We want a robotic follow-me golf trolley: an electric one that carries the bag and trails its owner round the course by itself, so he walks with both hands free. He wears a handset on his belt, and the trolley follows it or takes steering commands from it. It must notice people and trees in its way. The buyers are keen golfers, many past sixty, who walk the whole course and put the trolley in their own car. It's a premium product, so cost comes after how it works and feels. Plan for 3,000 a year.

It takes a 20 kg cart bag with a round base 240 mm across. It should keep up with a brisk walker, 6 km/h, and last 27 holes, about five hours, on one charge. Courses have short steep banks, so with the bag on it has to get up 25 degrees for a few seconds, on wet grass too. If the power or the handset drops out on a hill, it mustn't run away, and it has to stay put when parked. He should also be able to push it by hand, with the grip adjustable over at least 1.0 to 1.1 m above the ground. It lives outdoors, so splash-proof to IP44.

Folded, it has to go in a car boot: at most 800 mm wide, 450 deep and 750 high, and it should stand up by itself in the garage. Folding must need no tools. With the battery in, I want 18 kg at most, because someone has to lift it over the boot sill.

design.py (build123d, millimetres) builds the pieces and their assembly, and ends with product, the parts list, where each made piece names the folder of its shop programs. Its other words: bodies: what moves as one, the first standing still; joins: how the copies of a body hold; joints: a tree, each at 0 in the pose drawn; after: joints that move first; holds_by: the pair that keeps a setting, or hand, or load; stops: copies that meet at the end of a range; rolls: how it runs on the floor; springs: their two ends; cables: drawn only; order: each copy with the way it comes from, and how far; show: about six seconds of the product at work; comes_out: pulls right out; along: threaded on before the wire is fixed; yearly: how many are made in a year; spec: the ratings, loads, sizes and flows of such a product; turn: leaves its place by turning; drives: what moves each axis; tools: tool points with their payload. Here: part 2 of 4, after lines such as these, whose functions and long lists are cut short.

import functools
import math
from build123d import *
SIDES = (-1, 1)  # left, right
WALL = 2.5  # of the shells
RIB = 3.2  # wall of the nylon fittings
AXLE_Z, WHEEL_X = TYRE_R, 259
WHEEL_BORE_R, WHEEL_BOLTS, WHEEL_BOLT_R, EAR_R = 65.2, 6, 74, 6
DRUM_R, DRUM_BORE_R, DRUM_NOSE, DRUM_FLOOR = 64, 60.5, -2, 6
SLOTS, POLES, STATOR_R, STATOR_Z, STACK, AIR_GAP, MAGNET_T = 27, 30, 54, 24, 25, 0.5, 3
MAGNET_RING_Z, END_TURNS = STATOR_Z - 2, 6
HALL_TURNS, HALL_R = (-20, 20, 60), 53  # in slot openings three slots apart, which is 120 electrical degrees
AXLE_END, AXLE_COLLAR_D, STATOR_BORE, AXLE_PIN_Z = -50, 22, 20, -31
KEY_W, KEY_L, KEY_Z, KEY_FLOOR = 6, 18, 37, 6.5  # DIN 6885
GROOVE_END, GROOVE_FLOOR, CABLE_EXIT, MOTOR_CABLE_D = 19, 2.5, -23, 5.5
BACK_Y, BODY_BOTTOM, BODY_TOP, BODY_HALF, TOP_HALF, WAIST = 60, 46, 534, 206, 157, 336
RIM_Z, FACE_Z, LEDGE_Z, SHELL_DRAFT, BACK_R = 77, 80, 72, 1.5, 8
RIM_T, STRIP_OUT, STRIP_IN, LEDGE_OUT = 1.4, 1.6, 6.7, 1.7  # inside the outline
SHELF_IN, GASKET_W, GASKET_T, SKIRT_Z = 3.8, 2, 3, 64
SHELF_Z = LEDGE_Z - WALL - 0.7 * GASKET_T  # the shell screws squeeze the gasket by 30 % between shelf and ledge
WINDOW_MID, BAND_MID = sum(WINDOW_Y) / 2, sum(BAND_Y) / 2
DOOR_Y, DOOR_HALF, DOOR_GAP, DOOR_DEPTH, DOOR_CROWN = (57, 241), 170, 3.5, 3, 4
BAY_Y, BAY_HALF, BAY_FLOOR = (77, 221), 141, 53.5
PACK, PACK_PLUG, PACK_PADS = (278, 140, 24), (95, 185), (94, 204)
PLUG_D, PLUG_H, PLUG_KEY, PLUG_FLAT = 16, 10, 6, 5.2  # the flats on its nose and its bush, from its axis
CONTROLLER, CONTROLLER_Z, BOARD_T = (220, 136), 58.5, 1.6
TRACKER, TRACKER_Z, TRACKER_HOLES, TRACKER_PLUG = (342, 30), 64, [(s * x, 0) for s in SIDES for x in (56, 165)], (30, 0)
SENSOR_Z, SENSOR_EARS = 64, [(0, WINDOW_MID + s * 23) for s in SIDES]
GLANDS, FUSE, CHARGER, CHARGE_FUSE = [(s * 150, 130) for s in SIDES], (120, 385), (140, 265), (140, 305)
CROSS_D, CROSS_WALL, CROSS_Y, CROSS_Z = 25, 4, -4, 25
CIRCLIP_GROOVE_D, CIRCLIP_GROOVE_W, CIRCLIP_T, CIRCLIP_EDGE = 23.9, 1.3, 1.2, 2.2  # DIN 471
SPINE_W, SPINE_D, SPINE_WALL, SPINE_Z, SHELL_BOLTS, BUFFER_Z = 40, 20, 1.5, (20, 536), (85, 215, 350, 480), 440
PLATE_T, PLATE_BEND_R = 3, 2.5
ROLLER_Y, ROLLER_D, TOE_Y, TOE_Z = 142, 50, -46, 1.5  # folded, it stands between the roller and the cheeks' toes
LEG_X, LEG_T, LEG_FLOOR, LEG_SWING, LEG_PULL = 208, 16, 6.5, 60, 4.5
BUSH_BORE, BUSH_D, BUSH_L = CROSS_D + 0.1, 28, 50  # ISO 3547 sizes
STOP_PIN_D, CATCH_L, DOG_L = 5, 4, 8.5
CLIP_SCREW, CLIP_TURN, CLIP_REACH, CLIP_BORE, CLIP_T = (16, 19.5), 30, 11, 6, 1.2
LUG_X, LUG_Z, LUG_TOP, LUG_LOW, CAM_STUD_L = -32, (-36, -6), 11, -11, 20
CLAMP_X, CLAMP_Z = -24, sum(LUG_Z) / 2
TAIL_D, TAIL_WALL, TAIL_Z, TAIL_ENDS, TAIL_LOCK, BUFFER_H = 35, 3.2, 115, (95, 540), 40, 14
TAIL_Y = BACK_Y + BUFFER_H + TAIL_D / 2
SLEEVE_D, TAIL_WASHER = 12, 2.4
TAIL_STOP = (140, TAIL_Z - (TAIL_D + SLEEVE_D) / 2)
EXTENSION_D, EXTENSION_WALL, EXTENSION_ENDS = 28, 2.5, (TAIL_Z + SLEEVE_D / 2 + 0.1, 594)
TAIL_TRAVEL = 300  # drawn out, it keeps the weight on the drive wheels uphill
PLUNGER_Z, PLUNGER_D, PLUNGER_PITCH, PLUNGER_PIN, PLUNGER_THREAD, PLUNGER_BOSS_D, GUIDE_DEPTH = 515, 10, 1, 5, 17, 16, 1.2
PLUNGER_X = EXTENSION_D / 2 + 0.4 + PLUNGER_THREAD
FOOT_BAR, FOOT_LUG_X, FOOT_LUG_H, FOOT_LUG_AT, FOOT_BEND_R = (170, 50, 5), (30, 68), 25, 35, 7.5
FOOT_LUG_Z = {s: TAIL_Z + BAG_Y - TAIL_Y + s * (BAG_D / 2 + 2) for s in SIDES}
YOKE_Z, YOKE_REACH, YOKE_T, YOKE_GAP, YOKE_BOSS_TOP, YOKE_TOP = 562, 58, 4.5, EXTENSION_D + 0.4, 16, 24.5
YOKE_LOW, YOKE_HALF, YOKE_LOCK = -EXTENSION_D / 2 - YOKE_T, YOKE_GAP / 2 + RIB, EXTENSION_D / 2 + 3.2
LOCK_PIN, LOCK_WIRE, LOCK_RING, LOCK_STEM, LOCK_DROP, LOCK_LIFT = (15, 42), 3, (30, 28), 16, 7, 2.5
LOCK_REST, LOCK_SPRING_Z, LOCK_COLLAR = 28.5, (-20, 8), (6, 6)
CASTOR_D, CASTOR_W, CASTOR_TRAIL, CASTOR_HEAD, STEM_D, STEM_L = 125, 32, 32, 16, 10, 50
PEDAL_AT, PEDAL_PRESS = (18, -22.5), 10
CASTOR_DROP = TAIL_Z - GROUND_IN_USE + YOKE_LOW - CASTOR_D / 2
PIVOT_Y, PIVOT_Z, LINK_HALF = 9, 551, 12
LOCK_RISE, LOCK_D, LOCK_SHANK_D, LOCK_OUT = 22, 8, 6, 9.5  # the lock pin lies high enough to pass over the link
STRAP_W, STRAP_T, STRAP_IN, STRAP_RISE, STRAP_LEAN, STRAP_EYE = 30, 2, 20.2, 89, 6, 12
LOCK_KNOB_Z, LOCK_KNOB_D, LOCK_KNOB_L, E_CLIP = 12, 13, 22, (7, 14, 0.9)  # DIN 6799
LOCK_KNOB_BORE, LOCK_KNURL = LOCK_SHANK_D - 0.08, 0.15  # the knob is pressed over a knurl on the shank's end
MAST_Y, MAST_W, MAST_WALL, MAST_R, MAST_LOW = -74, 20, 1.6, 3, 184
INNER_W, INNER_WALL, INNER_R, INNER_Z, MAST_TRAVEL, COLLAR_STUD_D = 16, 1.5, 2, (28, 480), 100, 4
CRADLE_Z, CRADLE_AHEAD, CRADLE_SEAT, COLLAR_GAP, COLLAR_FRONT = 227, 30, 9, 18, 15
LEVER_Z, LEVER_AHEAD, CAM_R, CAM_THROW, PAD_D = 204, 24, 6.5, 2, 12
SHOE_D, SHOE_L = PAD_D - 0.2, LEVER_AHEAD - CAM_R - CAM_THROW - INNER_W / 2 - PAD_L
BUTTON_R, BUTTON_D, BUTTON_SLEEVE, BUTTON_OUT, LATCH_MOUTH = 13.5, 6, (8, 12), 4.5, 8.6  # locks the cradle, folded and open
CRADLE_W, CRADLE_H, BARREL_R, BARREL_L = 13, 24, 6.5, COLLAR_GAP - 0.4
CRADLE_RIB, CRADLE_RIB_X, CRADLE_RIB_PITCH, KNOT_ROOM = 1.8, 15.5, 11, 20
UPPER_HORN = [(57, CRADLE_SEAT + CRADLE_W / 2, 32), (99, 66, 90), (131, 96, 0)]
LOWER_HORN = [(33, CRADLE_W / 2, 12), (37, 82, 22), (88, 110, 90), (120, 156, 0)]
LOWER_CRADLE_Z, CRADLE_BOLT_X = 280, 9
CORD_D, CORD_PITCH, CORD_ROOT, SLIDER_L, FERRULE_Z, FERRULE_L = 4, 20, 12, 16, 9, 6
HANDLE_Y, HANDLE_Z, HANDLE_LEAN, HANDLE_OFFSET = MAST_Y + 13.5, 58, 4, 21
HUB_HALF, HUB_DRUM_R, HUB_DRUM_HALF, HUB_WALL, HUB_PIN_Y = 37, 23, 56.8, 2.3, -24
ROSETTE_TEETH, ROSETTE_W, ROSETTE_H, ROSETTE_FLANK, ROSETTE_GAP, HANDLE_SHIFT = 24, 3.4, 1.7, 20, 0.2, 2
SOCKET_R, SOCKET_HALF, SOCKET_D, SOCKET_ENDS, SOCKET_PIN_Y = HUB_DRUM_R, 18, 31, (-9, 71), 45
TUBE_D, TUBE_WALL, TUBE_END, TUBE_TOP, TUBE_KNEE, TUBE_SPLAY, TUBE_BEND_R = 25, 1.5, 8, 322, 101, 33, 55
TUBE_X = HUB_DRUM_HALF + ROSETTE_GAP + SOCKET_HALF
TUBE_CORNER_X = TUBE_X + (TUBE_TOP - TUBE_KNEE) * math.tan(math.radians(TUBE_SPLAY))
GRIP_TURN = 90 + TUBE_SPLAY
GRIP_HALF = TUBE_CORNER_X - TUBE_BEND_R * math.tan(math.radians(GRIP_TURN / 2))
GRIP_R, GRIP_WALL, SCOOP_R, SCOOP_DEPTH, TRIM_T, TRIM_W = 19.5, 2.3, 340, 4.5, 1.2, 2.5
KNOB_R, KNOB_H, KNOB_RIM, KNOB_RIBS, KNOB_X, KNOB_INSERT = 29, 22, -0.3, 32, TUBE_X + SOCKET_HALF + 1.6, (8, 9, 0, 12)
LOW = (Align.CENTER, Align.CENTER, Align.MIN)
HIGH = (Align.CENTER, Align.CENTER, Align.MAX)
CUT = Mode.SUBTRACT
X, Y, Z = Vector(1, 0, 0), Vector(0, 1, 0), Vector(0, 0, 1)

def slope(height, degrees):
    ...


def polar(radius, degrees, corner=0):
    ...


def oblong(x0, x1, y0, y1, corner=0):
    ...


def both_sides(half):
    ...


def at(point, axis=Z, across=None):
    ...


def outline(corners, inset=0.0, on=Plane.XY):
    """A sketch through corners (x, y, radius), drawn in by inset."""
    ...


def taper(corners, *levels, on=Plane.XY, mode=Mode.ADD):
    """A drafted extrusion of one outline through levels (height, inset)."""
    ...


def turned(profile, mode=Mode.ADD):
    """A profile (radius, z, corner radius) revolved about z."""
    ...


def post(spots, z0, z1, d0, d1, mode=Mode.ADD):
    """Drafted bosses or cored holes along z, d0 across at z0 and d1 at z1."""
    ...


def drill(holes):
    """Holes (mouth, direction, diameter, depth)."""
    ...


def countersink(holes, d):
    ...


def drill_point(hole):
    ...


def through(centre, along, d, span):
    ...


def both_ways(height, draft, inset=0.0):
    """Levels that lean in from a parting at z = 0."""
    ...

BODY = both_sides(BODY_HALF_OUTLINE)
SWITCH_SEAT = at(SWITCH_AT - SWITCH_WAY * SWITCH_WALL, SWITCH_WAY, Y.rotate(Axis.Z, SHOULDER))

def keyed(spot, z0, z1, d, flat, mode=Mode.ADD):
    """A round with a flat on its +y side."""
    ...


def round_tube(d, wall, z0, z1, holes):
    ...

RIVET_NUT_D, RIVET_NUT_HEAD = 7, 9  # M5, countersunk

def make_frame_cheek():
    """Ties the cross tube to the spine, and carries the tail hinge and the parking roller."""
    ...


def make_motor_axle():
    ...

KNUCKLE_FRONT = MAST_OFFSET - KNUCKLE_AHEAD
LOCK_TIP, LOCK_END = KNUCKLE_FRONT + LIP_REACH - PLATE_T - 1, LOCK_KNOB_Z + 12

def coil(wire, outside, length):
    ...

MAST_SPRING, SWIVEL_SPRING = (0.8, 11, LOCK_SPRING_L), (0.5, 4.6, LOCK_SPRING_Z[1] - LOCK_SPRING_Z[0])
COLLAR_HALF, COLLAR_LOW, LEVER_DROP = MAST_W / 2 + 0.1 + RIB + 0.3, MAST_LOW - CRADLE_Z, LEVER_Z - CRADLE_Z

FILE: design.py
COLLAR_HOLES = [through((0, y, z), X, d, 2 * COLLAR_HALF) for y, z, d in ((-CRADLE_AHEAD, 0, 5.2), (-LEVER_AHEAD, LEVER_DROP, 6))] + [
    ((0, -COLLAR_FRONT, LEVER_DROP), Y, PAD_D, COLLAR_FRONT - INNER_W / 2), ((-COLLAR_HALF, 0, 0), X, COLLAR_STUD_D, RIB + 1)]
BUTTON_HOLE = ((COLLAR_HALF, BUTTON_R - CRADLE_AHEAD, 0), -X, *BUTTON_SLEEVE)


def collar_moulding():
    """The cradle lies on the cheeks' top when folded and on their front when open."""
    front, span, half = -CRADLE_AHEAD - CRADLE_SEAT, (COLLAR_LOW, CRADLE_SEAT), MAST_W / 2 + 0.1
    with BuildPart() as collar:
        taper(both_sides([(COLLAR_HALF, front - 5, 0), (COLLAR_HALF, COLLAR_HALF, 5)]), *both_ways(span, 0.6))
        side = [(20, COLLAR_LOW), (20, CRADLE_SEAT), (front, CRADLE_SEAT, CRADLE_SEAT), (front, -14, 0), (front + 2, COLLAR_LOW, 8)]
        extrude(outline(side, on=Plane.YZ), 20, both=True, mode=Mode.INTERSECT)
        taper(oblong(-half, half, -half, half, MAST_R), *both_ways(span, -0.6), mode=CUT)
        taper(oblong(-COLLAR_GAP / 2, COLLAR_GAP / 2, front - 10, -COLLAR_FRONT, 1), *both_ways(span, -0.6), mode=CUT)
        taper(oblong(-1, COLLAR_GAP / 2 + 2, BARREL_R + 0.5 - CRADLE_AHEAD, 2 - COLLAR_FRONT, 1), *both_ways(6, 0.6))  # holds the cradle's button
        drill([BUTTON_HOLE])
    return collar.part


def make_mast_collar():
    with BuildPart() as collar:
        add(collar_moulding())
        drill(COLLAR_HOLES)
    return collar.part


LEVER_HALF = COLLAR_GAP / 2 - 0.2


def make_clamp_lever():
    """The cam stands a little past centre when the heel lies on the collar."""
    heel = LEVER_AHEAD - COLLAR_FRONT + 0.1
    paddle = [(-3, 1.5, 0), (-18.5, 0, 5), (-18.5, -19, 1), (-16.8, -20.5, 1), (-16.8, -27, 1.3), (-13.8, -27, 1.3), (-13.8, -18.5, 1), (-15.3, -17, 1), (-15.3, -3, 2), (-3, -2, 0)]
    with BuildPart() as lever:
        for side in SIDES:
            post([polar(CAM_THROW, 5)], 0, side * LEVER_HALF, 2 * CAM_R, 2 * CAM_R - 0.2)
        taper(paddle, *both_ways(LEVER_HALF, 0.7))
        taper([(-1, -4.5, 0), (heel - 1, -17, 1), (heel + 0.5, -14.5, 1), (2.5, -3.5, 0)], *both_ways(LEVER_HALF, 0.7))
        for side in SIDES:
            post([(0, 0)], 0, side * LEVER_HALF, 6.15, 6.35, CUT)
    return lever.part


def make_clamp_shoe():
    """The cam slides on it; the rubber pad behind it is the clamp's spring and grips the inner mast."""
    with BuildPart() as shoe:
        turned(oblong(0, SHOE_D / 2, 0, SHOE_L))
    return shoe.part


def horn_way(horn):
    return (Vector(horn[-1][:2]) - Vector(horn[-2][:2])).normalized()


def cradle_ribs(horn, cross_x):
    """Cross ribs at the root, and from there a zigzag that keeps each horn from twisting"""
    middle, reach = Wire(outline(both_sides(horn)).edges().sort_by(Axis.Y)[:-1]), (CRADLE_W - WALL) / 2
    root_y, run = horn[0][1], middle.length / 2 - CRADLE_RIB_X - KNOT_ROOM
    ribs = [(Vector(x, root_y - reach), Vector(x, root_y + reach)) for x in {s * x for s in SIDES for x in (cross_x, CRADLE_RIB_X)}]
    for s in SIDES:
        places = [0.5 + s * (CRADLE_RIB_X + k * CRADLE_RIB_PITCH) / middle.length for k in range(int(run / CRADLE_RIB_PITCH) + 1)]
        inward = Z * (middle % 0.5).X
        knees = [middle @ t - inward.cross(middle % t) * reach * (-1) ** k for k, t in enumerate(places)]
        ribs += zip(knees, knees[1:])
    with BuildPart() as ribbing:
        for a, b in ribs:
            taper(oblong(0, (b - a).length, -CRADLE_RIB / 2, CRADLE_RIB / 2), (-CRADLE_H / 2, 0.2), (CRADLE_H / 2 - WALL, 0), on=Plane(a, b - a, Z))
    return ribbing.part


def cradle_band(horn, cross_x=0):
    """A ribbed channel along two horns, open on its hidden side."""
    line = [(-horn[0][0], horn[0][1], 0), *horn]
    points, edges = [Vector(p[:2]) for p in line], {}
    for side in SIDES:
        edges[side] = []
        for k in range(1, len(line)):
            a = (points[k] - points[k - 1]).normalized()
            b = (points[k + 1] - points[k]).normalized() if k + 1 < len(line) else a
            spot = points[k] + Z.cross(a + b) * side * CRADLE_W / 2 / (1 + a.dot(b))
            edges[side].append((spot.X, spot.Y, line[k][2] - side * math.copysign(CRADLE_W / 2, a.cross(b).Z) if line[k][2] else 3.5))
    corners, half = both_sides(edges[-1] + edges[1][::-1]), CRADLE_H / 2
    with BuildPart() as band:
        taper(corners, *both_ways(half, 0.7))
        fillet(band.edges().group_by(Axis.Z)[-1], 2.5)
        taper(corners, (-half, WALL), (half - WALL - 0.3, WALL + 0.4), mode=CUT)
        add(cradle_ribs(horn, cross_x))
    return band.part


def cord_holes(horn):
    way = horn_way(horn)
    return [((s * horn[-1][0], horn[-1][1], z * CORD_ROOT / 2 - 1), Vector(-s * way.X, -way.Y), CORD_D + 0.5, WALL + 2) for s in SIDES for z in SIDES]


EAR_X = (COLLAR_HALF + 0.3, COLLAR_HALF + 0.3 + RIB)
BARREL_HOLE, EAR_HOLE = through((0, 0, 0), X, 5.2, BARREL_L), ((EAR_X[1], 0, 0), -X, 5.2, RIB)
LATCH_HOLES = [((EAR_X[1], y, z), -X, BUTTON_D + 0.2, RIB) for y, z in ((-BUTTON_R, 0), (0, -BUTTON_R))]  # open, folded
LOWER_CRADLE_HOLES = [((s * CRADLE_BOLT_X, y, 0), along, d, WALL + 1) for s in SIDES for y, along, d in ((0, Y, 5.5), (CRADLE_W, -Y, 10.5))] + cord_holes(LOWER_HORN)


def upper_cradle_moulding():
    reach, cheek_x = BUTTON_R + 7, (BARREL_L - RIB) / 2 - 0.3
    with BuildPart() as ear:  # lies beside the collar and takes its button
        taper(oblong(*EAR_X, -2 * reach, reach), *both_ways((-reach, CRADLE_H / 2), 0.6))
        quadrant = [(CRADLE_SEAT + 1, 7), (0.2 - reach, 7, 5), (-reach, 0), (0.4 - reach, -reach, reach - 2), (CRADLE_SEAT - 2, -reach, 5), (CRADLE_SEAT + 1, -10)]
        extrude(outline(quadrant, on=Plane.YZ), 30, dir=X, mode=Mode.INTERSECT)
    with BuildPart() as cradle:
        add(cradle_band(UPPER_HORN, cheek_x))
        with Locations(at((0, 0, 0), X)):
            Cylinder(BARREL_R, BARREL_L)
        with Locations((0, CRADLE_SEAT / 2 + 1, 0)):
            Box(2 * cheek_x, CRADLE_SEAT, 4.4)
        for s in SIDES:  # cheeks brace the barrel's web
            taper(oblong(s * cheek_x - RIB / 2, s * cheek_x + RIB / 2, 0, CRADLE_SEAT + 1), *both_ways(BARREL_R - 0.2, 0.6))
        add(ear.part)
        drill([BARREL_HOLE])
    return cradle.part


def make_upper_cradle():
    with BuildPart() as cradle:
        add(upper_cradle_moulding())
        drill([EAR_HOLE, *LATCH_HOLES, *cord_holes(UPPER_HORN)])
        countersink(LATCH_HOLES, LATCH_MOUTH)
    return cradle.part


def make_lower_cradle():
    with BuildPart() as cradle:
        add(cradle_band(LOWER_HORN))
        drill(LOWER_CRADLE_HOLES)
    return cradle.part


CORD_SPOTS = [(s * CORD_PITCH / 2, 0) for s in SIDES]


def make_cord_slider():
    with BuildPart() as slider:
        taper(oblong(-CORD_PITCH / 2, CORD_PITCH / 2, -1.8, 1.8), *both_ways(4.5, 1))
        for side in SIDES:
            post(CORD_SPOTS, 0, side * SLIDER_L / 2, 10, 9.6)
        post(CORD_SPOTS, -SLIDER_L / 2, SLIDER_L / 2, CORD_D, CORD_D, CUT)
    return slider.part


HOOK_HOLES = [((0, -6.5, x), Y, CORD_D, 4) for x, _ in CORD_SPOTS]


def hook_moulding():
    """The cords are knotted inside its barrel; its claw fits between the barrels of a slider."""
    claw = [(-4.3, 3, 0), (-4, 34, 6), (-2, 43, 1), (0.6, 43, 1), (0, 37, 1), (13, 34.5, 3), (13.5, 29, 1.2), (10.5, 29, 1.2), (10, 32, 1), (-1, 34, 1), (-0.8, 3, 0)]
    with BuildPart() as hook:
        taper(claw, *both_ways(15, 1))
        extrude(outline(both_sides([(14.5, 0, 0), (14, 8, 0), (4.6, 28, 14), (4.3, 45, 0)]), on=Plane((0, 0, 0), Z, -X)), 20, both=True, mode=Mode.INTERSECT)
        for side in SIDES:
            post([(0, 0)], 0, side * 16, 13, 12.6)
        for side in SIDES:
            post([(0, 0)], 0, side * 16, 7.4, 7.8, CUT)
    return hook.part


def make_cord_hook():
    with BuildPart() as hook:
        add(hook_moulding())
        drill(HOOK_HOLES)
    return hook.part


# ---------------------------------------------------------------- handle

HUB_MAST_X, HUB_MAST_END = MAST_Y - HANDLE_Y, INNER_Z[0] - HANDLE_Z


def cored_ring(outer_r, z0, z1, mode=CUT):
    """The pocket between a barrel's wall and the boss round the handle's rod."""
    lean = slope(z1 - z0, 0.7)
    return turned([(7.4 + lean, z0), (outer_r - lean, z0), (outer_r, z1), (7.4, z1)], mode)


def rosette(face, way, turn, radii, play=0, mode=Mode.ADD):
    """A ring of teeth that stand on z = face and point along way; with play, the notches that take them."""
    def section(height):
        half = ROSETTE_W / 2 + play - slope(height, ROSETTE_FLANK)
        return oblong(radii[0] + height / 20, radii[1] - height / 20, -half, half)

    tooth = loft([outline(section(height), on=Plane.XY.offset(face + way * height)) for height in (0, ROSETTE_H + 10 * play)], ruled=True, mode=Mode.PRIVATE)
    with PolarLocations(0, ROSETTE_TEETH, turn):
        add(tooth, mode=mode)


HUB_HOLES = [through((HUB_MAST_X, HUB_PIN_Y, 0), Z, 5, INNER_W + 2 * RIB + 1)]


def hub_moulding():
    """The left knob presses the handle into the teeth on the left end; the right end leaves it room to slide out of them."""
    # Its sides are cored out
    front, top, half = HUB_MAST_X - INNER_W / 2 - RIB, HUB_DRUM_R + 0.6, INNER_W / 2 + 0.05
    ends = {-1: -HUB_DRUM_HALF, 1: HUB_DRUM_HALF + ROSETTE_GAP - HANDLE_SHIFT}
    side = [(front, top, 9), (front, -20, 40), (front + 4, -39, 4), (front + 14, -39, 6), (top, -11.5, top - 0.2), (top, top, top)]
    with BuildPart() as pockets:
        for s in SIDES:
            taper(side, (s * 1.6, 2.9), (s * HUB_HALF, WALL))
            post([(0, 0)], s * 1.6, s * HUB_HALF, 2 * HUB_DRUM_R + 0.7, 2 * HUB_DRUM_R + 0.05, CUT)
        for s in SIDES:
            cored_ring(HUB_DRUM_R - HUB_WALL, s * 1.6, ends[s], Mode.ADD)
        taper(oblong(front - 1, HUB_MAST_X + half + RIB, HUB_MAST_END - RIB, top + 1), *both_ways(half + RIB, 1), mode=CUT)  # sleeve round the mast
    with BuildPart() as hub:
        taper(side, *both_ways(HUB_HALF, 0.7))
        for s in SIDES:
            post([(0, 0)], s * HUB_HALF, ends[s], 2 * HUB_DRUM_R, 2 * HUB_DRUM_R - 0.5)
        add(pockets.part, mode=CUT)
        taper(oblong(HUB_MAST_X - half, HUB_MAST_X + half, -half, half, INNER_R), (-HUB_MAST_END, 0), (-top, -slope(top - HUB_MAST_END, 0.5)), on=Plane.XZ, mode=CUT)
        for s in SIDES:
            post([(0, 0)], 0, ends[s], 8.2, 9.2, CUT)
        rosette(ends[-1], -1, HANDLE_LEAN, (HUB_DRUM_R - HUB_WALL + 0.05, HUB_DRUM_R - 0.3))
    return hub.part


def make_handle_hub():
    with BuildPart() as hub:
        add(hub_moulding())
        drill(HUB_HOLES)
    return hub.part


SOCKET_PIN = through((-HANDLE_OFFSET, SOCKET_PIN_Y, 0), Z, 5, SOCKET_D)
SOCKET_BORE = ((-HANDLE_OFFSET, SOCKET_ENDS[1], 0), -Y, TUBE_D, SOCKET_ENDS[1] - TUBE_END + 1)


def socket_moulding():
    low, high = SOCKET_ENDS
    axis = at((-HANDLE_OFFSET, 0, 0), Y)
    with BuildPart() as sleeve:
        turned([(0, low), (SOCKET_D / 2, low, 5), (SOCKET_D / 2, high, 1), (0, high)])
    with BuildPart() as core:
        turned([(0, low + RIB), (TUBE_D / 2 - 1, low + RIB, 2), (TUBE_D / 2 - 0.2, high), (0, high)])
    with BuildPart() as socket:
        for s in SIDES:
            post([(0, 0)], 0, s * SOCKET_HALF, 2 * SOCKET_R, 2 * SOCKET_R - 0.6)
            cored_ring(SOCKET_R - RIB, s * 1.6, s * SOCKET_HALF)
        taper([(-6, 19), (9, 18.5), (-3, 62, 3), (-6, 64)], *both_ways(1.6, 1))  # gusset
        with Locations(axis):
            add(sleeve.part)
            add(core.part, mode=CUT)
        for s in SIDES:
            post([(0, 0)], 0, s * SOCKET_HALF, 8.3, 8.7, CUT)
            rosette(s * (SOCKET_HALF + ROSETTE_GAP), -s, 0, (SOCKET_R - RIB - 1, SOCKET_R + 1), 0.02, CUT)  # on both faces, so that one socket serves left and right
    return socket.part


def make_handle_socket():
    with BuildPart() as socket:
        add(socket_moulding())
        drill([SOCKET_BORE, SOCKET_PIN])
        countersink([SOCKET_BORE], TUBE_D + 1.2)
        drill_point(SOCKET_BORE)
    return socket.part


def make_handle_knob():
    with BuildPart() as rib:
        crest = [(KNOB_R - 3.5, KNOB_RIM), (KNOB_R, KNOB_RIM), (KNOB_R - 0.6, 17, 7), (18, KNOB_H - 1), (18, KNOB_H - 3), (KNOB_R - 3.5, 15)]  # runs up over the dome
        taper(oblong(16, KNOB_R + 1, -1.3, 1.3), (KNOB_RIM, 0), (KNOB_H, 0.4))
        extrude(outline(crest, on=Plane.XZ), 2, both=True, mode=Mode.INTERSECT)
    with BuildPart() as knob:
        turned([(KNOB_R - 4.6, KNOB_RIM), (KNOB_R - 2, KNOB_RIM), (KNOB_R - 2.4, 16.5, 6), (14, KNOB_H, 30), (0, KNOB_H), (0, KNOB_H - 3), (4.1, KNOB_H - 3), (4.2, 12), (4.5, 12), (4.5, 0),
                (8, 0), (8.3, KNOB_H - 3, 1), (13.5, KNOB_H - 3, 12), (KNOB_R - 5, 14.6, 3)])
        with PolarLocations(0, KNOB_RIBS):
            add(rib.part)
    return knob.part


HANDLE_TUBE_HOLES = [through((s * TUBE_X, SOCKET_PIN_Y, 0), X, 5, TUBE_D) for s in SIDES]


def make_handle_tube():
    half = [(TUBE_X, TUBE_END), (TUBE_X, TUBE_KNEE), (TUBE_CORNER_X, TUBE_TOP)]
    with BuildPart() as tube:
        with BuildLine() as path:
            FilletPolyline(*half, *[(-x, y) for x, y in reversed(half)], radius=TUBE_BEND_R)
        with BuildSketch(Plane((TUBE_X, TUBE_END, 0), z_dir=Y)):
            Circle(TUBE_D / 2)
            Circle(TUBE_D / 2 - TUBE_WALL, mode=CUT)
        sweep(path=path.wire())
        drill(HANDLE_TUBE_HOLES)
    return tube.part


SCOOP_Y, SCOOP_DRAFT = GRIP_R - SCOOP_DEPTH + SCOOP_R, 0.3
NOSE_L = 4
NOSE_END = Pos(0, 0, NOSE_L) * Rot(-4, 0, 0)  # leans, for the mould's halves to shut on
GRIP_TONGUES = [(4, GRIP_WALL / 2 - GRIP_R), (62, GRIP_R - GRIP_WALL / 2)]


def grip_body(wall):
    """The right half of the grip about the top of the tube, or with a wall the room inside it."""
    with BuildPart() as body:
        with BuildSketch(Plane.YZ):
            Circle(GRIP_R - wall)
        extrude(amount=GRIP_HALF)
        with BuildSketch(Plane.YZ.offset(GRIP_HALF)):
            Circle(GRIP_R - wall)
        revolve(axis=Axis((GRIP_HALF, -TUBE_BEND_R, 0), -Z), revolution_arc=GRIP_TURN)
        post([(0, SCOOP_Y)], 0, GRIP_R, 2 * (SCOOP_R + wall), 2 * (SCOOP_R + wall + SCOOP_DRAFT), CUT)
    return body.part


def on_grip_bend(turn):
    return Pos(GRIP_HALF, -TUBE_BEND_R) * Rot(0, 0, -turn) * at((0, TUBE_BEND_R, 0), X, Y)


def make_grip_shell():
    bore, inside = TUBE_D / 2 + 0.05, GRIP_R - GRIP_WALL
    with BuildPart() as rib:
        turned([(bore, -0.6), (inside + 0.5, -1), (inside + 0.5, 1), (bore, 0.6)])
    with BuildPart() as nose:
        turned([(inside, 0), (GRIP_R, 0), (GRIP_R, 3, 2), (bore + 0.1, NOSE_L), (bore + 0.1, 1.4), (inside, 0.6)])
        split(bisect_by=Plane(NOSE_END), keep=Keep.BOTTOM)
    with BuildPart() as shell:
        add(grip_body(0))
        add(grip_body(GRIP_WALL), mode=CUT)
        with Locations(at((70, 0, 0), X, Y), at((GRIP_HALF - 8, 0, 0), X, Y), on_grip_bend(GRIP_TURN / 2)):
            add(rib.part)
        with Locations(on_grip_bend(GRIP_TURN)):
            add(nose.part)
        split(bisect_by=Plane.XY)
        mirror(about=Plane.YZ)
        for x, y in GRIP_TONGUES:  # a tongue on the right, a groove on the left for the other shell's
            taper(oblong(x, GRIP_HALF - 2, y - 0.4, y + 0.4), (-1, 0.1), (0, 0))
            taper(oblong(1.8 - GRIP_HALF, 0.2 - x, y - 0.5, y + 0.5), (0, 0), (1, 0.1), mode=CUT)
    return shell.part


def make_grip_trim():
    lens = [(-58, 0, 3.2), (-32, -11, 95), (32, -11, 95), (58, 0, 3.2), (32, 11, 95), (-32, 11, 95)]
    with BuildPart() as bed:  # lies in the grip's scoop
        turned([(SCOOP_R, 0), (SCOOP_R + SCOOP_DRAFT, GRIP_R), (SCOOP_R - TRIM_T, GRIP_R), (SCOOP_R - TRIM_T, -GRIP_R), (SCOOP_R + SCOOP_DRAFT, -GRIP_R)])
    with BuildPart() as trim:
        with BuildSketch(Plane.XY.offset(-1)):
            add(outline(lens))
            add(outline(lens, TRIM_W), mode=CUT)
            Rectangle(2 * TRIM_W, 19)  # the bar across its middle
        extrude(amount=10)
        with Locations(at((0, 0, SCOOP_R), Y, Z)):
            add(bed.part, mode=Mode.INTERSECT)
    return trim.part


# ---------------------------------------------------------------- tail

TAIL_HOLES = [through((0, 0, z), X, d, TAIL_D) for z, d in ((TAIL_Z, SLEEVE_D + 0.1), (TAIL_Z + TAIL_LOCK, 8.2))] + [((TAIL_D / 2, 0, PLUNGER_Z), -X, PLUNGER_BOSS_D, 7)]
EXTENSION_HOLES = [through((0, 0, z), X, d, EXTENSION_D) for z, d in ((TAIL_Z + TAIL_LOCK, 8.5), (YOKE_Z, 6.1), (YOKE_Z + YOKE_LOCK, 6.2))] + [
    ((EXTENSION_D / 2, 0, z), -X, PLUNGER_PIN + 0.1, EXTENSION_WALL + 1) for z in (PLUNGER_Z, PLUNGER_Z - TAIL_TRAVEL)]
YOKE_HOLES = [through((0, y, z), X, 6.2, 2 * YOKE_HALF + 1) for y, z in ((0, 0), (YOKE_LOCK, 0), (0, YOKE_LOCK))]
PLUNGER_HOLE = ((0, 0, 0), -Z, PLUNGER_D, PLUNGER_THREAD)


def make_tail_tube():
    return round_tube(TAIL_D, TAIL_WALL, *TAIL_ENDS, TAIL_HOLES)


def make_tail_extension():
    with BuildPart() as tube:
        add(round_tube(EXTENSION_D, EXTENSION_WALL, *EXTENSION_ENDS, EXTENSION_HOLES))
        with BuildSketch(Plane.YZ.offset(EXTENSION_D / 2 - GUIDE_DEPTH)):  # leads the plunger from one hole to the other
            with Locations((0, PLUNGER_Z - TAIL_TRAVEL / 2)):
                SlotCenterToCenter(TAIL_TRAVEL, PLUNGER_PIN + 1, rotation=90)
        extrude(amount=GUIDE_DEPTH, mode=CUT)
    return tube.part


def make_plunger_boss():
    with BuildPart() as boss:
        Cylinder(PLUNGER_BOSS_D / 2, PLUNGER_THREAD, align=HIGH)
        drill([PLUNGER_HOLE])
    return boss.part


def foot_plate():
    with BuildSketch() as plate:
        RectangleRounded(*FOOT_BAR[:2], 15)
        with Locations(*[(s * 52, 0) for s in SIDES]):
            SlotOverall(42, 20, mode=CUT)
    return plate.sketch


def make_foot_bar():
    """Two lugs, bent up from its edge, keep the bag's base from sliding off."""
    t, edge, top = FOOT_BAR[2], FOOT_BAR[1] / 2, FOOT_BAR[2] + FOOT_LUG_H
    with BuildPart() as lug:
        section = [(edge, 0), (FOOT_LUG_AT + t, 0, FOOT_BEND_R + t), (FOOT_LUG_AT + t, top), (FOOT_LUG_AT, top), (FOOT_LUG_AT, t, FOOT_BEND_R), (edge, t)]
        extrude(outline(section, on=Plane.YZ), FOOT_LUG_X[1], dir=X)
        extrude(outline([(FOOT_LUG_X[0], 0), (FOOT_LUG_X[1], 0), (FOOT_LUG_X[1], top, 8), (FOOT_LUG_X[0], top, 8)], on=Plane.XZ), 2 * edge, dir=Y, mode=Mode.INTERSECT)
        mirror(about=Plane.YZ)
    with BuildPart() as bar:
        extrude(foot_plate(), t)
        add(lug.part)
    return bar.part


YOKE_NOSE = YOKE_LOW - CASTOR_HEAD + 1


def yoke_moulding():
    """Folded, the floor's edge lies on the tail leg; opened, the floor's top does. Either way the lock pin goes through yoke and leg."""
    out, floor, back, notch = YOKE_HALF + 0.2, -EXTENSION_D / 2, YOKE_REACH + 10, LOCK_WIRE / 2 + 0.2
    (x, y), stop, seat, guide_top = LOCK_PIN, LOCK_SPRING_Z[0] + LOCK_LIFT, LOCK_SPRING_Z[1], LOCK_REST + 1.5
    with BuildPart() as yoke:
        taper(both_sides([(out, -12, 0), (out, 41, 15), (6.5, back, 8)]), (YOKE_LOW, 0), (YOKE_TOP + 1, 0.4))
        side = [(-11.5, YOKE_LOW), (back + 1, YOKE_LOW), (back + 1, 0), (36, 0, 8), (8, YOKE_TOP, 9), (-11, YOKE_TOP, 9)]
        extrude(outline(side, on=Plane.YZ), 30, both=True, mode=Mode.INTERSECT)
        taper(both_sides([(YOKE_GAP / 2, -20, 0), (YOKE_GAP / 2, 40.2, 11.5), (6.5, YOKE_REACH + 1, 0)]), (floor, 0), (YOKE_TOP + 1, -0.35), mode=CUT)
        with Locations((0, -floor, YOKE_LOW)):
            Box(YOKE_GAP, 40, YOKE_T, align=(Align.CENTER, Align.MAX, Align.MIN), mode=CUT)
        post([(0, YOKE_REACH)], floor, YOKE_BOSS_TOP, 18, 17)
        post([LOCK_PIN], YOKE_LOW, guide_top, 12, 11)
        post([LOCK_PIN], YOKE_NOSE, YOKE_LOW, 11.4, 12)  # bears the swivel's pin close over the castor's crown
        post([(0, YOKE_REACH)], YOKE_LOW, YOKE_BOSS_TOP, STEM_D + 0.2, STEM_D + 0.85, CUT)
        for z0, z1, small, large in ((stop, YOKE_NOSE, 6.3, 6.6), (seat, stop, 4.9, 5.35), (seat, guide_top, LOCK_WIRE + 0.25, LOCK_WIRE + 0.65)):  # collar, spring, wire
            post([LOCK_PIN], z0, z1, small, large, CUT)
        taper(oblong(x, x + 8, y - notch, y + notch), (LOCK_REST, 0), (guide_top, -0.3), mode=CUT)  # the pin's leg rests here, and the castor steers
        taper(oblong(x - notch, x + notch, y, y + 8), (LOCK_REST - LOCK_DROP, 0), (guide_top, -0.15), mode=CUT)  # it drops here, and the castor is locked
    return yoke.part


def make_castor_yoke():
    with BuildPart() as yoke:
        add(yoke_moulding())
        drill(YOKE_HOLES)
    return yoke.part


LOCK_PIN_BEND_R, LOCK_LEG = 4.5, LOCK_WIRE + 0.3
LOCK_RING_SIDE = [(LOCK_RING[0] / 2, LOCK_STEM + 12.5), (LOCK_RING[0] / 2, LOCK_STEM + LOCK_RING[1])]
LOCK_PIN_PATH = [(0, YOKE_NOSE + 0.5 - LOCK_REST), (0, LOCK_STEM), *[(-x, y) for x, y in LOCK_RING_SIDE], *LOCK_RING_SIDE[::-1], (LOCK_LEG, LOCK_STEM + 2), (LOCK_LEG, 0)]


def make_swivel_lock_pin():
    """Hard-drawn wire, drawn released. Turned a quarter, it springs down into the castor's crown and holds it straight; its collar keeps it in the yoke."""
    with BuildPart() as pin:
        with BuildLine() as path:
            FilletPolyline(*LOCK_PIN_PATH, radius=LOCK_PIN_BEND_R)
        with BuildSketch(Plane((*LOCK_PIN_PATH[0], 0), z_dir=Y)):
            Circle(LOCK_WIRE / 2)
        sweep(path=path.wire())
    return pin.part


def make_swivel_lock_spring():
    return coil(*SWIVEL_SPRING)


# ---------------------------------------------------------------- bought parts

CAP_HEAD = {4: 7, 5: 8.5, 6: 10, 8: 13}  # ISO 4762
BUTTON_HEAD = {4: (7.6, 2.2), 5: (9.5, 2.75), 6: (10.5, 3.3)}  # ISO 7380
PAN_HEAD = {2.9: (5.5, 2.4), 4.2: (8, 3.5)}  # ISO 7049
LOCK_NUT = {5: (8, 4.7, 6.2), 6: (10, 5.2, 7), 8: (13, 6.8, 9.2), 10: (16, 8.4, 11.4)}  # ISO 7040
WASHER = {5: (5.3, 10, 1), 6: (6.4, 12, 1.6), 8: (8.4, 16, 1.6)}  # ISO 7089
PANEL_NUT_H, PANEL_THREAD, TAG_X, CONTACT_D = 3, 10, 3, 3.5
LARGE_WASHER = (6.4, 18, 1.6)  # ISO 7093 M6
DETENT_PIN = {6: (35, 7, 10, 2, 8, 1.5), 8: (50, 8.5, 12, 2.5, 9, 1.8)}  # grip, tip, shoulder, its height, tab, ring's wire
CAM_PIVOT, SWITCH_PIVOT, SWITCH_TILT, GLAND_H, GLAND_NUT_H, CONNECTOR_L = 9.5, 7.8, 7, 21, 5, 56


def make_screw(d, length, head, recess, sides=6):
    with BuildPart() as screw:
        turned([(0, -length), (d / 2 - 0.5, -length), (d / 2, 0.5 - length), (d / 2, 0), *head, (0, head[-1][1])])
        with BuildSketch(Plane.XY.offset(head[-1][1])):
            RegularPolygon(recess / 2, sides, major_radius=False)
        extrude(amount=-head[-1][1] * 0.55, mode=CUT)
    return screw.part


def make_cap_screw(d, length):
    r = CAP_HEAD[d] / 2
    return make_screw(d, length, [(r, 0), (r, 0.9 * d), (r - 0.4, d)], d - 1 - (d > 6))


def make_button_screw(d, length):
    r, h = BUTTON_HEAD[d][0] / 2, BUTTON_HEAD[d][1]
    return make_screw(d, length, [(r, 0), (r, 0.15 * h), (0.72 * r, 0.75 * h, d / 2), (0.45 * r, h)], 0.62 * d)


def make_tapping_screw(d, length):
    r, h = PAN_HEAD[d][0] / 2, PAN_HEAD[d][1]
    return make_screw(d, length, [(r, 0), (r, 0.55 * h), (0.65 * r, h)], 0.5 * d, 4)


def make_nut(d, flats, height, collar=0):
    with BuildPart() as nut:
        with BuildSketch():
            RegularPolygon(flats / 2, 6, major_radius=False)
        extrude(amount=height)
        if collar:
            post([(0, 0)], height, collar, 0.94 * flats, 0.8 * flats)
        post([(0, 0)], 0, max(height, collar), d, d, CUT)
    return nut.part


def make_rivet_nut():
    """Its neck folds to a collar inside the spine; drawn unset"""
    r = RIVET_NUT_D / 2
    return make_round((2.8, 0), (RIVET_NUT_HEAD / 2, 0), (r, r - RIVET_NUT_HEAD / 2), (r, -11.5), (r - 0.4, -12), (2.5, -12), (2.5, -6.5), (2.8, -6.5))


def make_ring(bore, outside, z1, z0=0):
    with BuildPart() as ring:
        turned(oblong(bore / 2, outside / 2, z0, z1))
    return ring.part


def make_round(*profile):
    with BuildPart() as part:
        turned(list(profile))
    return part.part


def make_spring_pin(d, length):
    with BuildPart() as pin:
        turned([(0.3 * d, -length / 2), (d / 2 - 0.4, -length / 2), (d / 2, 1 - length / 2), (d / 2, length / 2 - 1), (d / 2 - 0.4, length / 2), (0.3 * d, length / 2)])
        Box(d, 0.6, length, align=(Align.MIN, Align.CENTER, Align.CENTER), mode=CUT)
    return pin.part


def make_drive_stud(d, length):
    """ISO 8746; its ridges are drawn squeezed"""
    head, height = 0.87 * d, 0.6 * d
    return make_round((0, -length), (0.38 * d, -length), (d / 2, 0.3 * d - length), (d / 2, 0), (head, 0), (0.75 * head, height, 0.6 * head), (0, height))


def make_e_clip():
    groove, outside, thick = E_CLIP
    with BuildPart() as clip:
        with BuildSketch():
            Circle(outside / 2)
            Circle(groove / 2, mode=CUT)
            Polygon((0, -0.42 * groove), (0.3 * groove, -0.42 * groove), (outside / 2, -0.55 * groove), (outside / 2, 0.55 * groove), (0.3 * groove, 0.42 * groove), (0, 0.42 * groove), align=None, mode=CUT)
        extrude(amount=thick)
    return clip.part


def make_arm_bush():
    """Slit, so that the arm's clamp shuts it on the cross tube."""
    with BuildPart() as bush:
        turned(oblong(BUSH_BORE / 2, BUSH_D / 2, 0, BUSH_L))
        Box(BUSH_D, 1.5, BUSH_L, align=(Align.MAX, Align.CENTER, Align.MIN), mode=CUT)
    return bush.part


def make_plunger_body():
    with BuildPart() as body:
        turned([(0, -PLUNGER_THREAD), (PLUNGER_D / 2 - 0.6, -PLUNGER_THREAD), (PLUNGER_D / 2, 0.6 - PLUNGER_THREAD), (PLUNGER_D / 2, 0), (0, 0)])
        with BuildSketch():
            RegularPolygon(6.5, 6, major_radius=False)
        extrude(amount=6)
        post([(0, 0)], -PLUNGER_THREAD, 6, PLUNGER_PIN + 0.06, PLUNGER_PIN + 0.06, CUT)
    return body.part


def make_plunger_pin():
    r, tip = PLUNGER_PIN / 2, -PLUNGER_THREAD - PLUNGER_PIN
    return make_round((0, tip), (r - 0.4, tip), (r, tip + 0.4), (r, 6.3), (6.5, 6.3), (6.5, 13, 5), (11.5, 20, 3), (6, 26.3, 6), (0, 26.3))


def make_button_sleeve():
    (d, length), bore = BUTTON_SLEEVE, BUTTON_D / 2 + 0.03
    return make_round((0, -length), (d / 2, -length), (d / 2, 0), (bore, 0), (bore, -3 - BUTTON_OUT), (0, -3 - BUTTON_OUT))


def make_button_pin():
    return make_round((0, -3), (BUTTON_D / 2, -3), (BUTTON_D / 2, BUTTON_OUT - 1.5), (BUTTON_D / 4, BUTTON_OUT, 2), (0, BUTTON_OUT))


def make_round_plug(bore, head_d, head_h):
    ribs = [corner for z in (-9, -6, -3) for corner in ((bore / 2 - 0.4, z), (bore / 2 + 0.4, z + 1.5), (bore / 2 + 0.4, z + 2.5), (bore / 2 - 0.4, z + 2.6))]
    return make_round((bore / 2 - 2, -9), *ribs, (bore / 2 - 0.4, 0), (head_d / 2, 0), (head_d / 2, head_h, head_h - 0.6), (0, head_h), (0, 0), (bore / 2 - 2, 0))


def make_circlip():
    r = CIRCLIP_GROOVE_D / 2
    with BuildPart() as ring:
        with BuildSketch():
            with Locations((0, 0.6)):
                Circle(r + 2.4)
            Rectangle(12.2, r + 4, align=(Align.CENTER, Align.MAX))
            Circle(r, mode=CUT)
            Rectangle(4.2, 2 * r, align=(Align.CENTER, Align.MAX), mode=CUT)
            with Locations(*[(s * 4.1, -r - 1.8) for s in SIDES]):
                Circle(1, mode=CUT)
        extrude(amount=CIRCLIP_T)
    return ring.part

def make_cable_clip():
    """Its screw stands on the origin, and the cable runs along y."""
    r = CLIP_BORE / 2 + CLIP_T
    with BuildPart() as clip:
        with BuildSketch(Plane.XZ):
            with Locations((CLIP_REACH, r)):
                Circle(r)
                Rectangle(CLIP_REACH + 5, r, align=(Align.MAX, Align.MAX))
            with Locations((CLIP_REACH - r, 2 * CLIP_T)):
                Rectangle(CLIP_REACH + 5 - r, r, align=(Align.MAX, Align.MIN), mode=CUT)
            with Locations((CLIP_REACH, r)):
                Circle(CLIP_BORE / 2, mode=CUT)
        extrude(amount=5, both=True)
        post([(0, 0)], 0, r, 4.4, 4.4, CUT)
    return clip.part


def make_motor_connector():
    half = [(MOTOR_CABLE_D / 2, CONNECTOR_L / 2), (4, CONNECTOR_L / 2), (6.3, CONNECTOR_L / 2 - 12), (6.3, 0.5)]
    return make_round(*half, (5.5, 0), *[(r, -z) for r, z in reversed(half)])


def make_mast_plug():
    inside = MAST_W - 2 * MAST_WALL
    with BuildPart() as plug:
        taper(oblong(-MAST_W / 2, MAST_W / 2, -MAST_W / 2, MAST_W / 2, MAST_R), (0, 0), (2, 0), (3, 1))
        taper(oblong(-inside / 2, inside / 2, -inside / 2, inside / 2, MAST_R - MAST_WALL), (-9, 0.5), (-8, 0), (0, 0))
        Box(inside - 4, inside - 4, 9, align=HIGH, mode=CUT)
    return plug.part


def make_key():
    with BuildPart() as key:
        with BuildSketch(Plane.YZ):
            SlotOverall(KEY_L, KEY_W, rotation=90)
        extrude(amount=KEY_W)
    return key.part


TOOTH_W, TOOTH_ROOT, TOOTH_SHOE = 5, 36, 51.5


def make_stator_core():
    with BuildPart() as core:
        with BuildSketch():
            Circle(STATOR_R)
            Circle(TOOTH_SHOE, mode=CUT)
            with PolarLocations(STATOR_R - 1, SLOTS, 180 / SLOTS):
                Rectangle(5, 2, mode=CUT)
            with PolarLocations((TOOTH_ROOT + TOOTH_SHOE) / 2, SLOTS):
                Rectangle(TOOTH_SHOE - TOOTH_ROOT + 2, TOOTH_W)
            Circle(TOOTH_ROOT)
            Circle(STATOR_BORE / 2, mode=CUT)
            Rectangle(KEY_FLOOR + KEY_W + 0.3, KEY_W, align=(Align.MIN, Align.CENTER), mode=CUT)
        extrude(amount=STACK)
        for z0 in (0, STACK / 2 + 2):
            turned(oblong(16, TOOTH_ROOT - 5, z0, z0 + STACK / 2 - 2), CUT)
        with Locations(*[Rot(0, 0, turn) * Pos(HALL_R + 0.2, 0) for turn in HALL_TURNS]):
            Box(2, 4.2, 3.2, align=LOW, mode=CUT)
    return core.part


def make_stator_winding():
    with BuildPart() as coil:
        with BuildSketch(Plane.YZ.offset(TOOTH_ROOT + 1)):
            with Locations((0, STACK / 2)):
                RectangleRounded(8.2, STACK + 2 * END_TURNS, 3.5)
                Rectangle(TOOTH_W, STACK, mode=CUT)
        extrude(amount=TOOTH_SHOE - TOOTH_ROOT - 1.5)
    with BuildPart() as winding:
        with PolarLocations(0, SLOTS):
            add(coil.part)
        turned(oblong(TOOTH_ROOT - 2, TOOTH_ROOT + 3, -4, -1))  # links between the coils
    return winding.part


def make_hall_board():
    """It lies on the coils' ends, with the winding's thermistor; its sensors stand in the slot openings, facing the magnets."""
    first, last = HALL_TURNS[0] - 6, HALL_TURNS[-1] + 6
    with BuildPart() as board:
        with BuildSketch(Plane.XZ.rotated((0, 0, first))):
            add(outline(oblong(41, STATOR_R - 0.2, -END_TURNS - 1.2, -END_TURNS)))
        revolve(axis=Axis.Z, revolution_arc=last - first)
        with Locations(*[Rot(0, 0, turn) * Pos(HALL_R, 0) for turn in HALL_TURNS]):
            Box(1.5, 4, 3, align=LOW)
            Box(0.5, 3, END_TURNS, align=HIGH)
    return board.part


def make_magnet_ring():
    inside = STATOR_R + AIR_GAP
    with BuildPart() as ring:
        turned(oblong(inside + MAGNET_T, DRUM_BORE_R - 0.05, 0, STACK + 4))
        with BuildSketch(Plane.XY.offset(2)):
            with PolarLocations(inside + MAGNET_T / 2 + 0.1, POLES):
                Rectangle(MAGNET_T + 0.2, 10)
        extrude(amount=STACK)
    return ring.part


def make_light_strip():
    with BuildPart() as strip:
        taper(BODY, (LEDGE_Z, STRIP_OUT), (FACE_Z - 1.5, STRIP_OUT), (FACE_Z - 0.5, STRIP_OUT + 1))
        taper(BODY, (LEDGE_Z, STRIP_IN - 0.05), (FACE_Z, STRIP_IN - 0.05), mode=CUT)
    return strip.part


def make_gasket():
    """Drawn at its free height, into shelf and ledge."""
    base = Plane.XY.offset((SHELF_Z + LEDGE_Z - WALL - GASKET_T) / 2)
    with BuildPart() as gasket:
        extrude(outline(BODY, SHELF_IN - GASKET_W, base), GASKET_T, dir=Z)
        extrude(outline(BODY, SHELF_IN, base), GASKET_T, dir=Z, mode=CUT)
    return gasket.part


def make_battery():
    with BuildPart() as pack:
        Box(*PACK, align=LOW)
        fillet(pack.edges().filter_by(Axis.Z), 6)
        fillet(pack.edges().group_by(Axis.Z)[-1], 3)
        with Locations((0, 0, PACK[2])):
            Box(90, 20, 1.2, align=LOW)  # its pull strap
        x, y = PACK_PLUG[0], PACK_PLUG[1] - sum(BAY_Y) / 2
        keyed((x, y), 0, PLUG_H + 0.5, PLUG_D + 0.6, PLUG_KEY + 0.3, CUT)  # its socket, with floating contacts
        post([(x, y)], 0, 1, PLUG_D + 2.6, PLUG_D + 0.6, CUT)
        post([(x + s * TAG_X, y) for s in SIDES], 0, 19, CONTACT_D, CONTACT_D, CUT)
    return pack.part


def make_battery_pad():
    with BuildPart() as pad:
        Box(40, 16, FACE_Z - DOOR_DEPTH + DOOR_CROWN - BAY_FLOOR - PACK[2] + 1.5, align=HIGH)
    return pad.part


def make_obstacle_sensor():
    with BuildPart() as sensor:
        with BuildSketch():
            SlotCenterToCenter(46, 8, rotation=90)
            with Locations(*[(x, y - WINDOW_MID) for x, y in SENSOR_EARS]):
                Circle(1.6, mode=CUT)
        extrude(amount=-1.5)
        extrude(outline(oblong(-14, 14, -17, 17, 1.5), on=Plane.XY.offset(-3)), 11)
        post([(0, -7), (0, 7)], 8, 12, 12, 12)
    return sensor.part


def make_panel_part(front_d, front_h, depth, d=12):
    """A threaded bush with a head in front of the panel and two solder tags behind it."""
    with BuildPart() as part:
        turned([(0, -depth), (d / 2 - 0.8, -depth), (d / 2 - 0.8, -PANEL_THREAD), (d / 2, -PANEL_THREAD), (d / 2, 0), (front_d / 2, 0), (front_d / 2, front_h, 1), (0, front_h)])
        with Locations((-TAG_X, 0, -depth), (TAG_X, 0, -depth)):
            Box(0.8, 4, 5, align=HIGH)
    return part.part


def make_battery_plug():
    """A flat on its bush clocks it in the bay, and one on its nose keeps the pack from going in the wrong way round."""
    with BuildPart() as plug:
        keyed((0, 0), -12, 0, 12, PLUG_FLAT)
        keyed((0, 0), 0, PLUG_H, PLUG_D, PLUG_KEY)
        chamfer(plug.edges().group_by(Axis.Z)[-1], 1)
        post([(s * TAG_X, 0) for s in SIDES], -12, PLUG_H, CONTACT_D, CONTACT_D, CUT)
    return plug.part


def make_battery_connector():
    with BuildPart() as connector:
        Box(16, 24, 8)
        chamfer(connector.edges().filter_by(Axis.Y).group_by(Axis.X)[-1], 2.5)
    return connector.part


def make_cable_gland():
    with BuildPart() as gland:
        turned([(0, -8), (6, -8), (6, 0), (7.4, 0), (7.4, GLAND_H, 4), (0, GLAND_H)])
        with BuildSketch(Plane.XY.offset(1), Plane.XY.offset(10)):
            RegularPolygon(7.5, 6, major_radius=False)
        extrude(amount=4)
        post([(0, 0)], -8, GLAND_H, MOTOR_CABLE_D, MOTOR_CABLE_D, CUT)
    return gland.part


def make_switch_case():
    with BuildPart() as case:
        Box(29, 17.5, 20, align=HIGH)
        post([(0, 0)], 0, 12, 12, 12)
        post([(0, 0)], SWITCH_PIVOT, 12, 6, 8, CUT)
        with Locations((0, 0, SWITCH_PIVOT)):
            Sphere(3.05, mode=CUT)
        with Locations((-9.5, 0, -20), (9.5, 0, -20)):
            Box(0.8, 6.3, 8, align=HIGH)
    return case.part


def make_switch_lever():
    with BuildPart() as lever:
        Sphere(3)
        turned([(0, 0), (1.8, 0), (2.4, 28, 2.2), (0, 28)])
    return lever.part


def make_cam_stud():
    with BuildPart() as stud:
        turned([(0, -CAM_STUD_L), (3, -CAM_STUD_L), (3, 0), (6.5, 0), (6.5, 2), (2.9, 2), (2.9, CAM_PIVOT), (0, CAM_PIVOT)])
        with Locations((0, 0, CAM_PIVOT)):
            Cylinder(3, 12, rotation=(90, 0, 0))
    return stud.part


def make_cam_lever():
    with BuildPart() as lever:
        with BuildSketch(Plane.XZ):
            with Locations((0, CAM_PIVOT - 0.8)):
                Circle(CAM_PIVOT - 2.8)
        extrude(amount=6, both=True)
        extrude(outline([(-2, CAM_PIVOT + 5.5), (-16, CAM_PIVOT + 3, 20), (-66, CAM_PIVOT + 2, 1.8), (-66, CAM_PIVOT - 2, 1.8), (-2, CAM_PIVOT - 2)], on=Plane.XZ), 3.4, both=True)
        extrude(outline([(-3.2, 0), (8, 0), (8, CAM_PIVOT + 3.2), (-3.2, CAM_PIVOT + 3.2)], on=Plane.XZ), 3, both=True, mode=CUT)
        drill([through((0, 0, CAM_PIVOT), Y, 6.1, 12)])
    return lever.part


def make_detent_pin(d):
    grip, tip, shoulder, height, tab, wire = DETENT_PIN[d]
    r, ring = d / 2, (25 - wire) / 2
    with BuildPart() as pin:
        turned([(0, -grip - tip), (0.7 * r, -grip - tip), (r, 0.3 * r - grip - tip), (r, 0), (shoulder / 2, 0), (shoulder / 2, height), (0, height)])
        with Locations((0, 0, height)):
            Box(r, 0.85 * d, tab, align=LOW)
        with Locations((0, -ring, height + tab - 3)):
            Torus(ring, wire / 2)
    return pin.part


def make_castor_stem():
    h = CASTOR_HEAD
    return make_round((0, -h - 5.1), (8, -h - 5.1), (8, -h - 3.1), (5, -h - 3.1), (5, 0.1 - h), (15, 0.1 - h), (15, 5 - h, 1.5), (10, 6 - h), (10, 0), (STEM_D / 2, 0), (STEM_D / 2, STEM_L), (0, STEM_L))


def make_castor_fork():
    half, h = CASTOR_W / 2 + 4.5, CASTOR_HEAD
    with BuildPart() as fork:
        extrude(outline([(-26, -h), (22, -h, 8), (CASTOR_TRAIL + 13, -CASTOR_DROP - 12, 12), (CASTOR_TRAIL - 9, -CASTOR_DROP - 12, 9), (-26, -h - 5)], on=Plane.YZ), half + 3, both=True)
        with Locations((0, 0, -h - 3)):
            Box(2 * half, 200, 200, align=HIGH, mode=CUT)
        post([(0, 0)], -h - 3, -h, 10.1, 10.1, CUT)
        post([(LOCK_PIN[0], LOCK_PIN[1] - YOKE_REACH)], -h - 3, -h, LOCK_WIRE + 0.8, LOCK_WIRE + 0.8, CUT)
        with Locations(at((0, CASTOR_TRAIL, -CASTOR_DROP), X)):
            Cylinder(5.9, 2 * half + 12)
        drill([through((0, *PEDAL_AT), X, 4.1, 2 * half + 6)])
    return fork.part


def make_castor_pedal():
    """The parking brake: trodden down, it latches with its shoe on the tread."""
    with BuildPart() as pedal:
        extrude(outline([(-3, -2, 1.5), (32, -2, 10), (56, -6, 1), (56.5, -3, 1), (32, 1, 13), (4, 1, 3), (0, 3, 2), (-3, 2, 1.5)], on=Plane.YZ), CASTOR_W / 2 + 4.3, both=True)
        with Locations(at((0, 0, 0), X)):
            Cylinder(2, CASTOR_W + 15)
    return pedal.part


def make_small_wheel(d, width, hub, bore):
    r, w = d / 2, width / 2
    half = [(bore / 2, hub / 2, 0), (bore / 2 + 6, hub / 2, 0), (bore / 2 + 6, 2.5, 0), (0.68 * r, 2.5, 0), (0.68 * r, w, 0), (r, w, 0.25 * r if d < 60 else 9)]
    return make_round(*half, *[(x, -z, c) for x, z, c in reversed(half)])


def make_lock_knob():
    r, bore = LOCK_KNOB_D / 2, LOCK_KNOB_BORE / 2
    return make_round((bore, 0), (r - 1, 0), (r, 2), (r, LOCK_KNOB_L, 4), (0, LOCK_KNOB_L), (0, LOCK_END - LOCK_KNOB_Z), (bore, LOCK_END - LOCK_KNOB_Z))


# ---------------------------------------------------------------- places

BODY_AT = Pos(0, BACK_Y, 0) * Rot(90, 0, 0)
SPINE_AT = Pos(0, BACK_Y - SPINE_D / 2, 0)
CONTROLLER_AT = BODY_AT * Pos(0, WINDOW_MID, CONTROLLER_Z) * Rot(0, 180, 0)
TRACKER_AT = BODY_AT * Pos(0, BAND_MID, TRACKER_Z - BOARD_T)
SWITCH_PLACE = BODY_AT * SWITCH_SEAT
PLUG_AT, PIGTAIL_AT = BODY_AT * Pos(*PACK_PLUG, BAY_FLOOR), BODY_AT * Pos(42, 290, WALL + 4)
FUSE_AT, CHARGER_AT, CHARGE_FUSE_AT, *GLAND_AT = [BODY_AT * at((x, y, 0), -Z, X) for x, y in (FUSE, CHARGER, CHARGE_FUSE, *GLANDS)]
LEG_AT = {s: at((s * LEG_X, CROSS_Y, CROSS_Z), X, Y) for s in SIDES}
CAM_AT = {s: at((s * (LEG_X + CLAMP_Z), CROSS_Y + CLAMP_X, CROSS_Z + LUG_TOP), Z, X * s) for s in SIDES}
CLIP_AT = {s: LEG_AT[s] * at((*CLIP_SCREW, s * LEG_T), Z * s, polar(1, CLIP_TURN)) for s in SIDES}
CONNECTOR_AT = {s: at((s * 170, 116, 82), (-s * 0.3, 0.15, 0.94)) for s in SIDES}
WHEEL_AT = {s: at((s * WHEEL_X, 0, AXLE_Z), X * s, Y) for s in SIDES}
DRUM_AT = {s: WHEEL_AT[s] * Rot(0, 0, 180 / WHEEL_BOLTS) for s in SIDES}
PIVOT_AT, YOKE_AT = Pos(0, PIVOT_Y, PIVOT_Z), Pos(0, TAIL_Y, YOKE_Z)
CASTOR_AT, SWIVEL_LOCK_AT = YOKE_AT * Pos(0, YOKE_REACH, YOKE_LOW), YOKE_AT * Pos(*LOCK_PIN, 0)
PLUNGER_AT = at((PLUNGER_X, TAIL_Y, PLUNGER_Z), X, Y)
LOCK_AT = PIVOT_AT * Pos(0, KNUCKLE_FRONT, LOCK_RISE) * Rot(90, 0, 0)
CRADLE_AT = Pos(0, MAST_Y - CRADLE_AHEAD, CRADLE_Z) * Rot(90, 0, 0)
BUTTON_AT = at((COLLAR_HALF, MAST_Y - CRADLE_AHEAD + BUTTON_R, CRADLE_Z), X)
LOWER_CRADLE_AT = Pos(0, BACK_Y, LOWER_CRADLE_Z)
HANDLE_AT = Pos(0, HANDLE_Y, HANDLE_Z) * Rot(HANDLE_LEAN, 0, 0)
TUBE_AT = HANDLE_AT * Pos(0, -HANDLE_OFFSET, 0) * Rot(90, 0, 0)
CHEEK_OUT = SPINE_W / 2 + PLATE_T
CHEEK_BOLTS = [(TAIL_Y, TAIL_Z), TAIL_STOP, (ROLLER_Y, ROLLER_D / 2)]
STRAP_OUT, YOKE_OUT = STRAP_IN + WASHER[6][2] + LARGE_WASHER[2], YOKE_HALF + 0.08
TAIL_PIN_AT, YOKE_PIN_AT = at((CHEEK_OUT, TAIL_Y, TAIL_Z + TAIL_LOCK), X, Y), YOKE_AT * at((YOKE_OUT, 0, YOKE_LOCK), X, Y)
FOOT_BAR_AT = [at((0, TAIL_Y - TAIL_D / 2, FOOT_LUG_Z[s] - s * FOOT_LUG_AT), -Y, X * s) for s in SIDES]
# Sliders and hooks on the four cords: a slider's z runs along the cord, its x across the two strands.
UPPER_SLIDERS = [at((-190, -99, 392), (-0.4, 0, 0.9), Y), at((-196, -100, 471), Z, Y), at((197, -98, 407), (0.3, 0, 0.95), Y)]
LOWER_SLIDERS = [at((-173, 309, LOWER_CRADLE_Z), (-0.2, 1, 0), Z), at((-170, 424, LOWER_CRADLE_Z), (0.15, 1, 0), Z), at((138, 246, LOWER_CRADLE_Z), (0.45, 1, 0), Z)]
HOOKS = [at((197, -98, 497), -Y, X), at((146, 288, LOWER_CRADLE_Z), Z, X)]


if __name__ == "__main__":
    m5_washer, m5_nut, m6_nut, m8_nut = make_ring(*WASHER[5]), make_nut(5, *LOCK_NUT[5]), make_nut(6, *LOCK_NUT[6]), make_nut(8, *LOCK_NUT[8])
    m6_washer, m8_washer, panel_nut = make_ring(*WASHER[6]), make_ring(*WASHER[8]), make_nut(12, 15, PANEL_NUT_H)
    cheek, cheek_bolt, stop_pin, cross_plug = make_frame_cheek(), make_cap_screw(8, 60), make_spring_pin(STOP_PIN_D, 35), make_round_plug(CROSS_D - 2 * CROSS_WALL, CROSS_D, 2)
    rivet_nut, frame_screw, shell_screw, board_screw = make_rivet_nut(), make_button_screw(5, 16), make_tapping_screw(4.2, 13), make_tapping_screw(2.9, 9.5)
    sleeve, tail_washer = make_ring(8.4, SLEEVE_D, SPINE_W / 2, -SPINE_W / 2), make_ring(SLEEVE_D + 0.2, 24, TAIL_WASHER)
    contact = make_round((0, -17), (CONTACT_D / 2, -17), (CONTACT_D / 2, 18, 1.5), (0, 18))
    gland, door_insert, door_screw = make_cable_gland(), make_ring(4, 5, 0, -6), make_button_screw(4, 10)
    cam_stud, cam_lever, axle_pin, circlip = make_cam_stud(), make_cam_lever(), make_spring_pin(6, 28), make_circlip()
    clip, clip_screw, connector, gland_nut = make_cable_clip(), make_button_screw(4, 8), make_motor_connector(), make_nut(12, 18, GLAND_NUT_H)
    pad, large_washer, bush, tab_stud, ferrule = make_battery_pad(), make_ring(*LARGE_WASHER), make_arm_bush(), make_drive_stud(3, 5), make_ring(CORD_D, 6, FERRULE_L)
    axle, key, core, winding, hall, magnets = make_motor_axle(), make_key(), make_stator_core(), make_stator_winding(), make_hall_board(), make_magnet_ring()
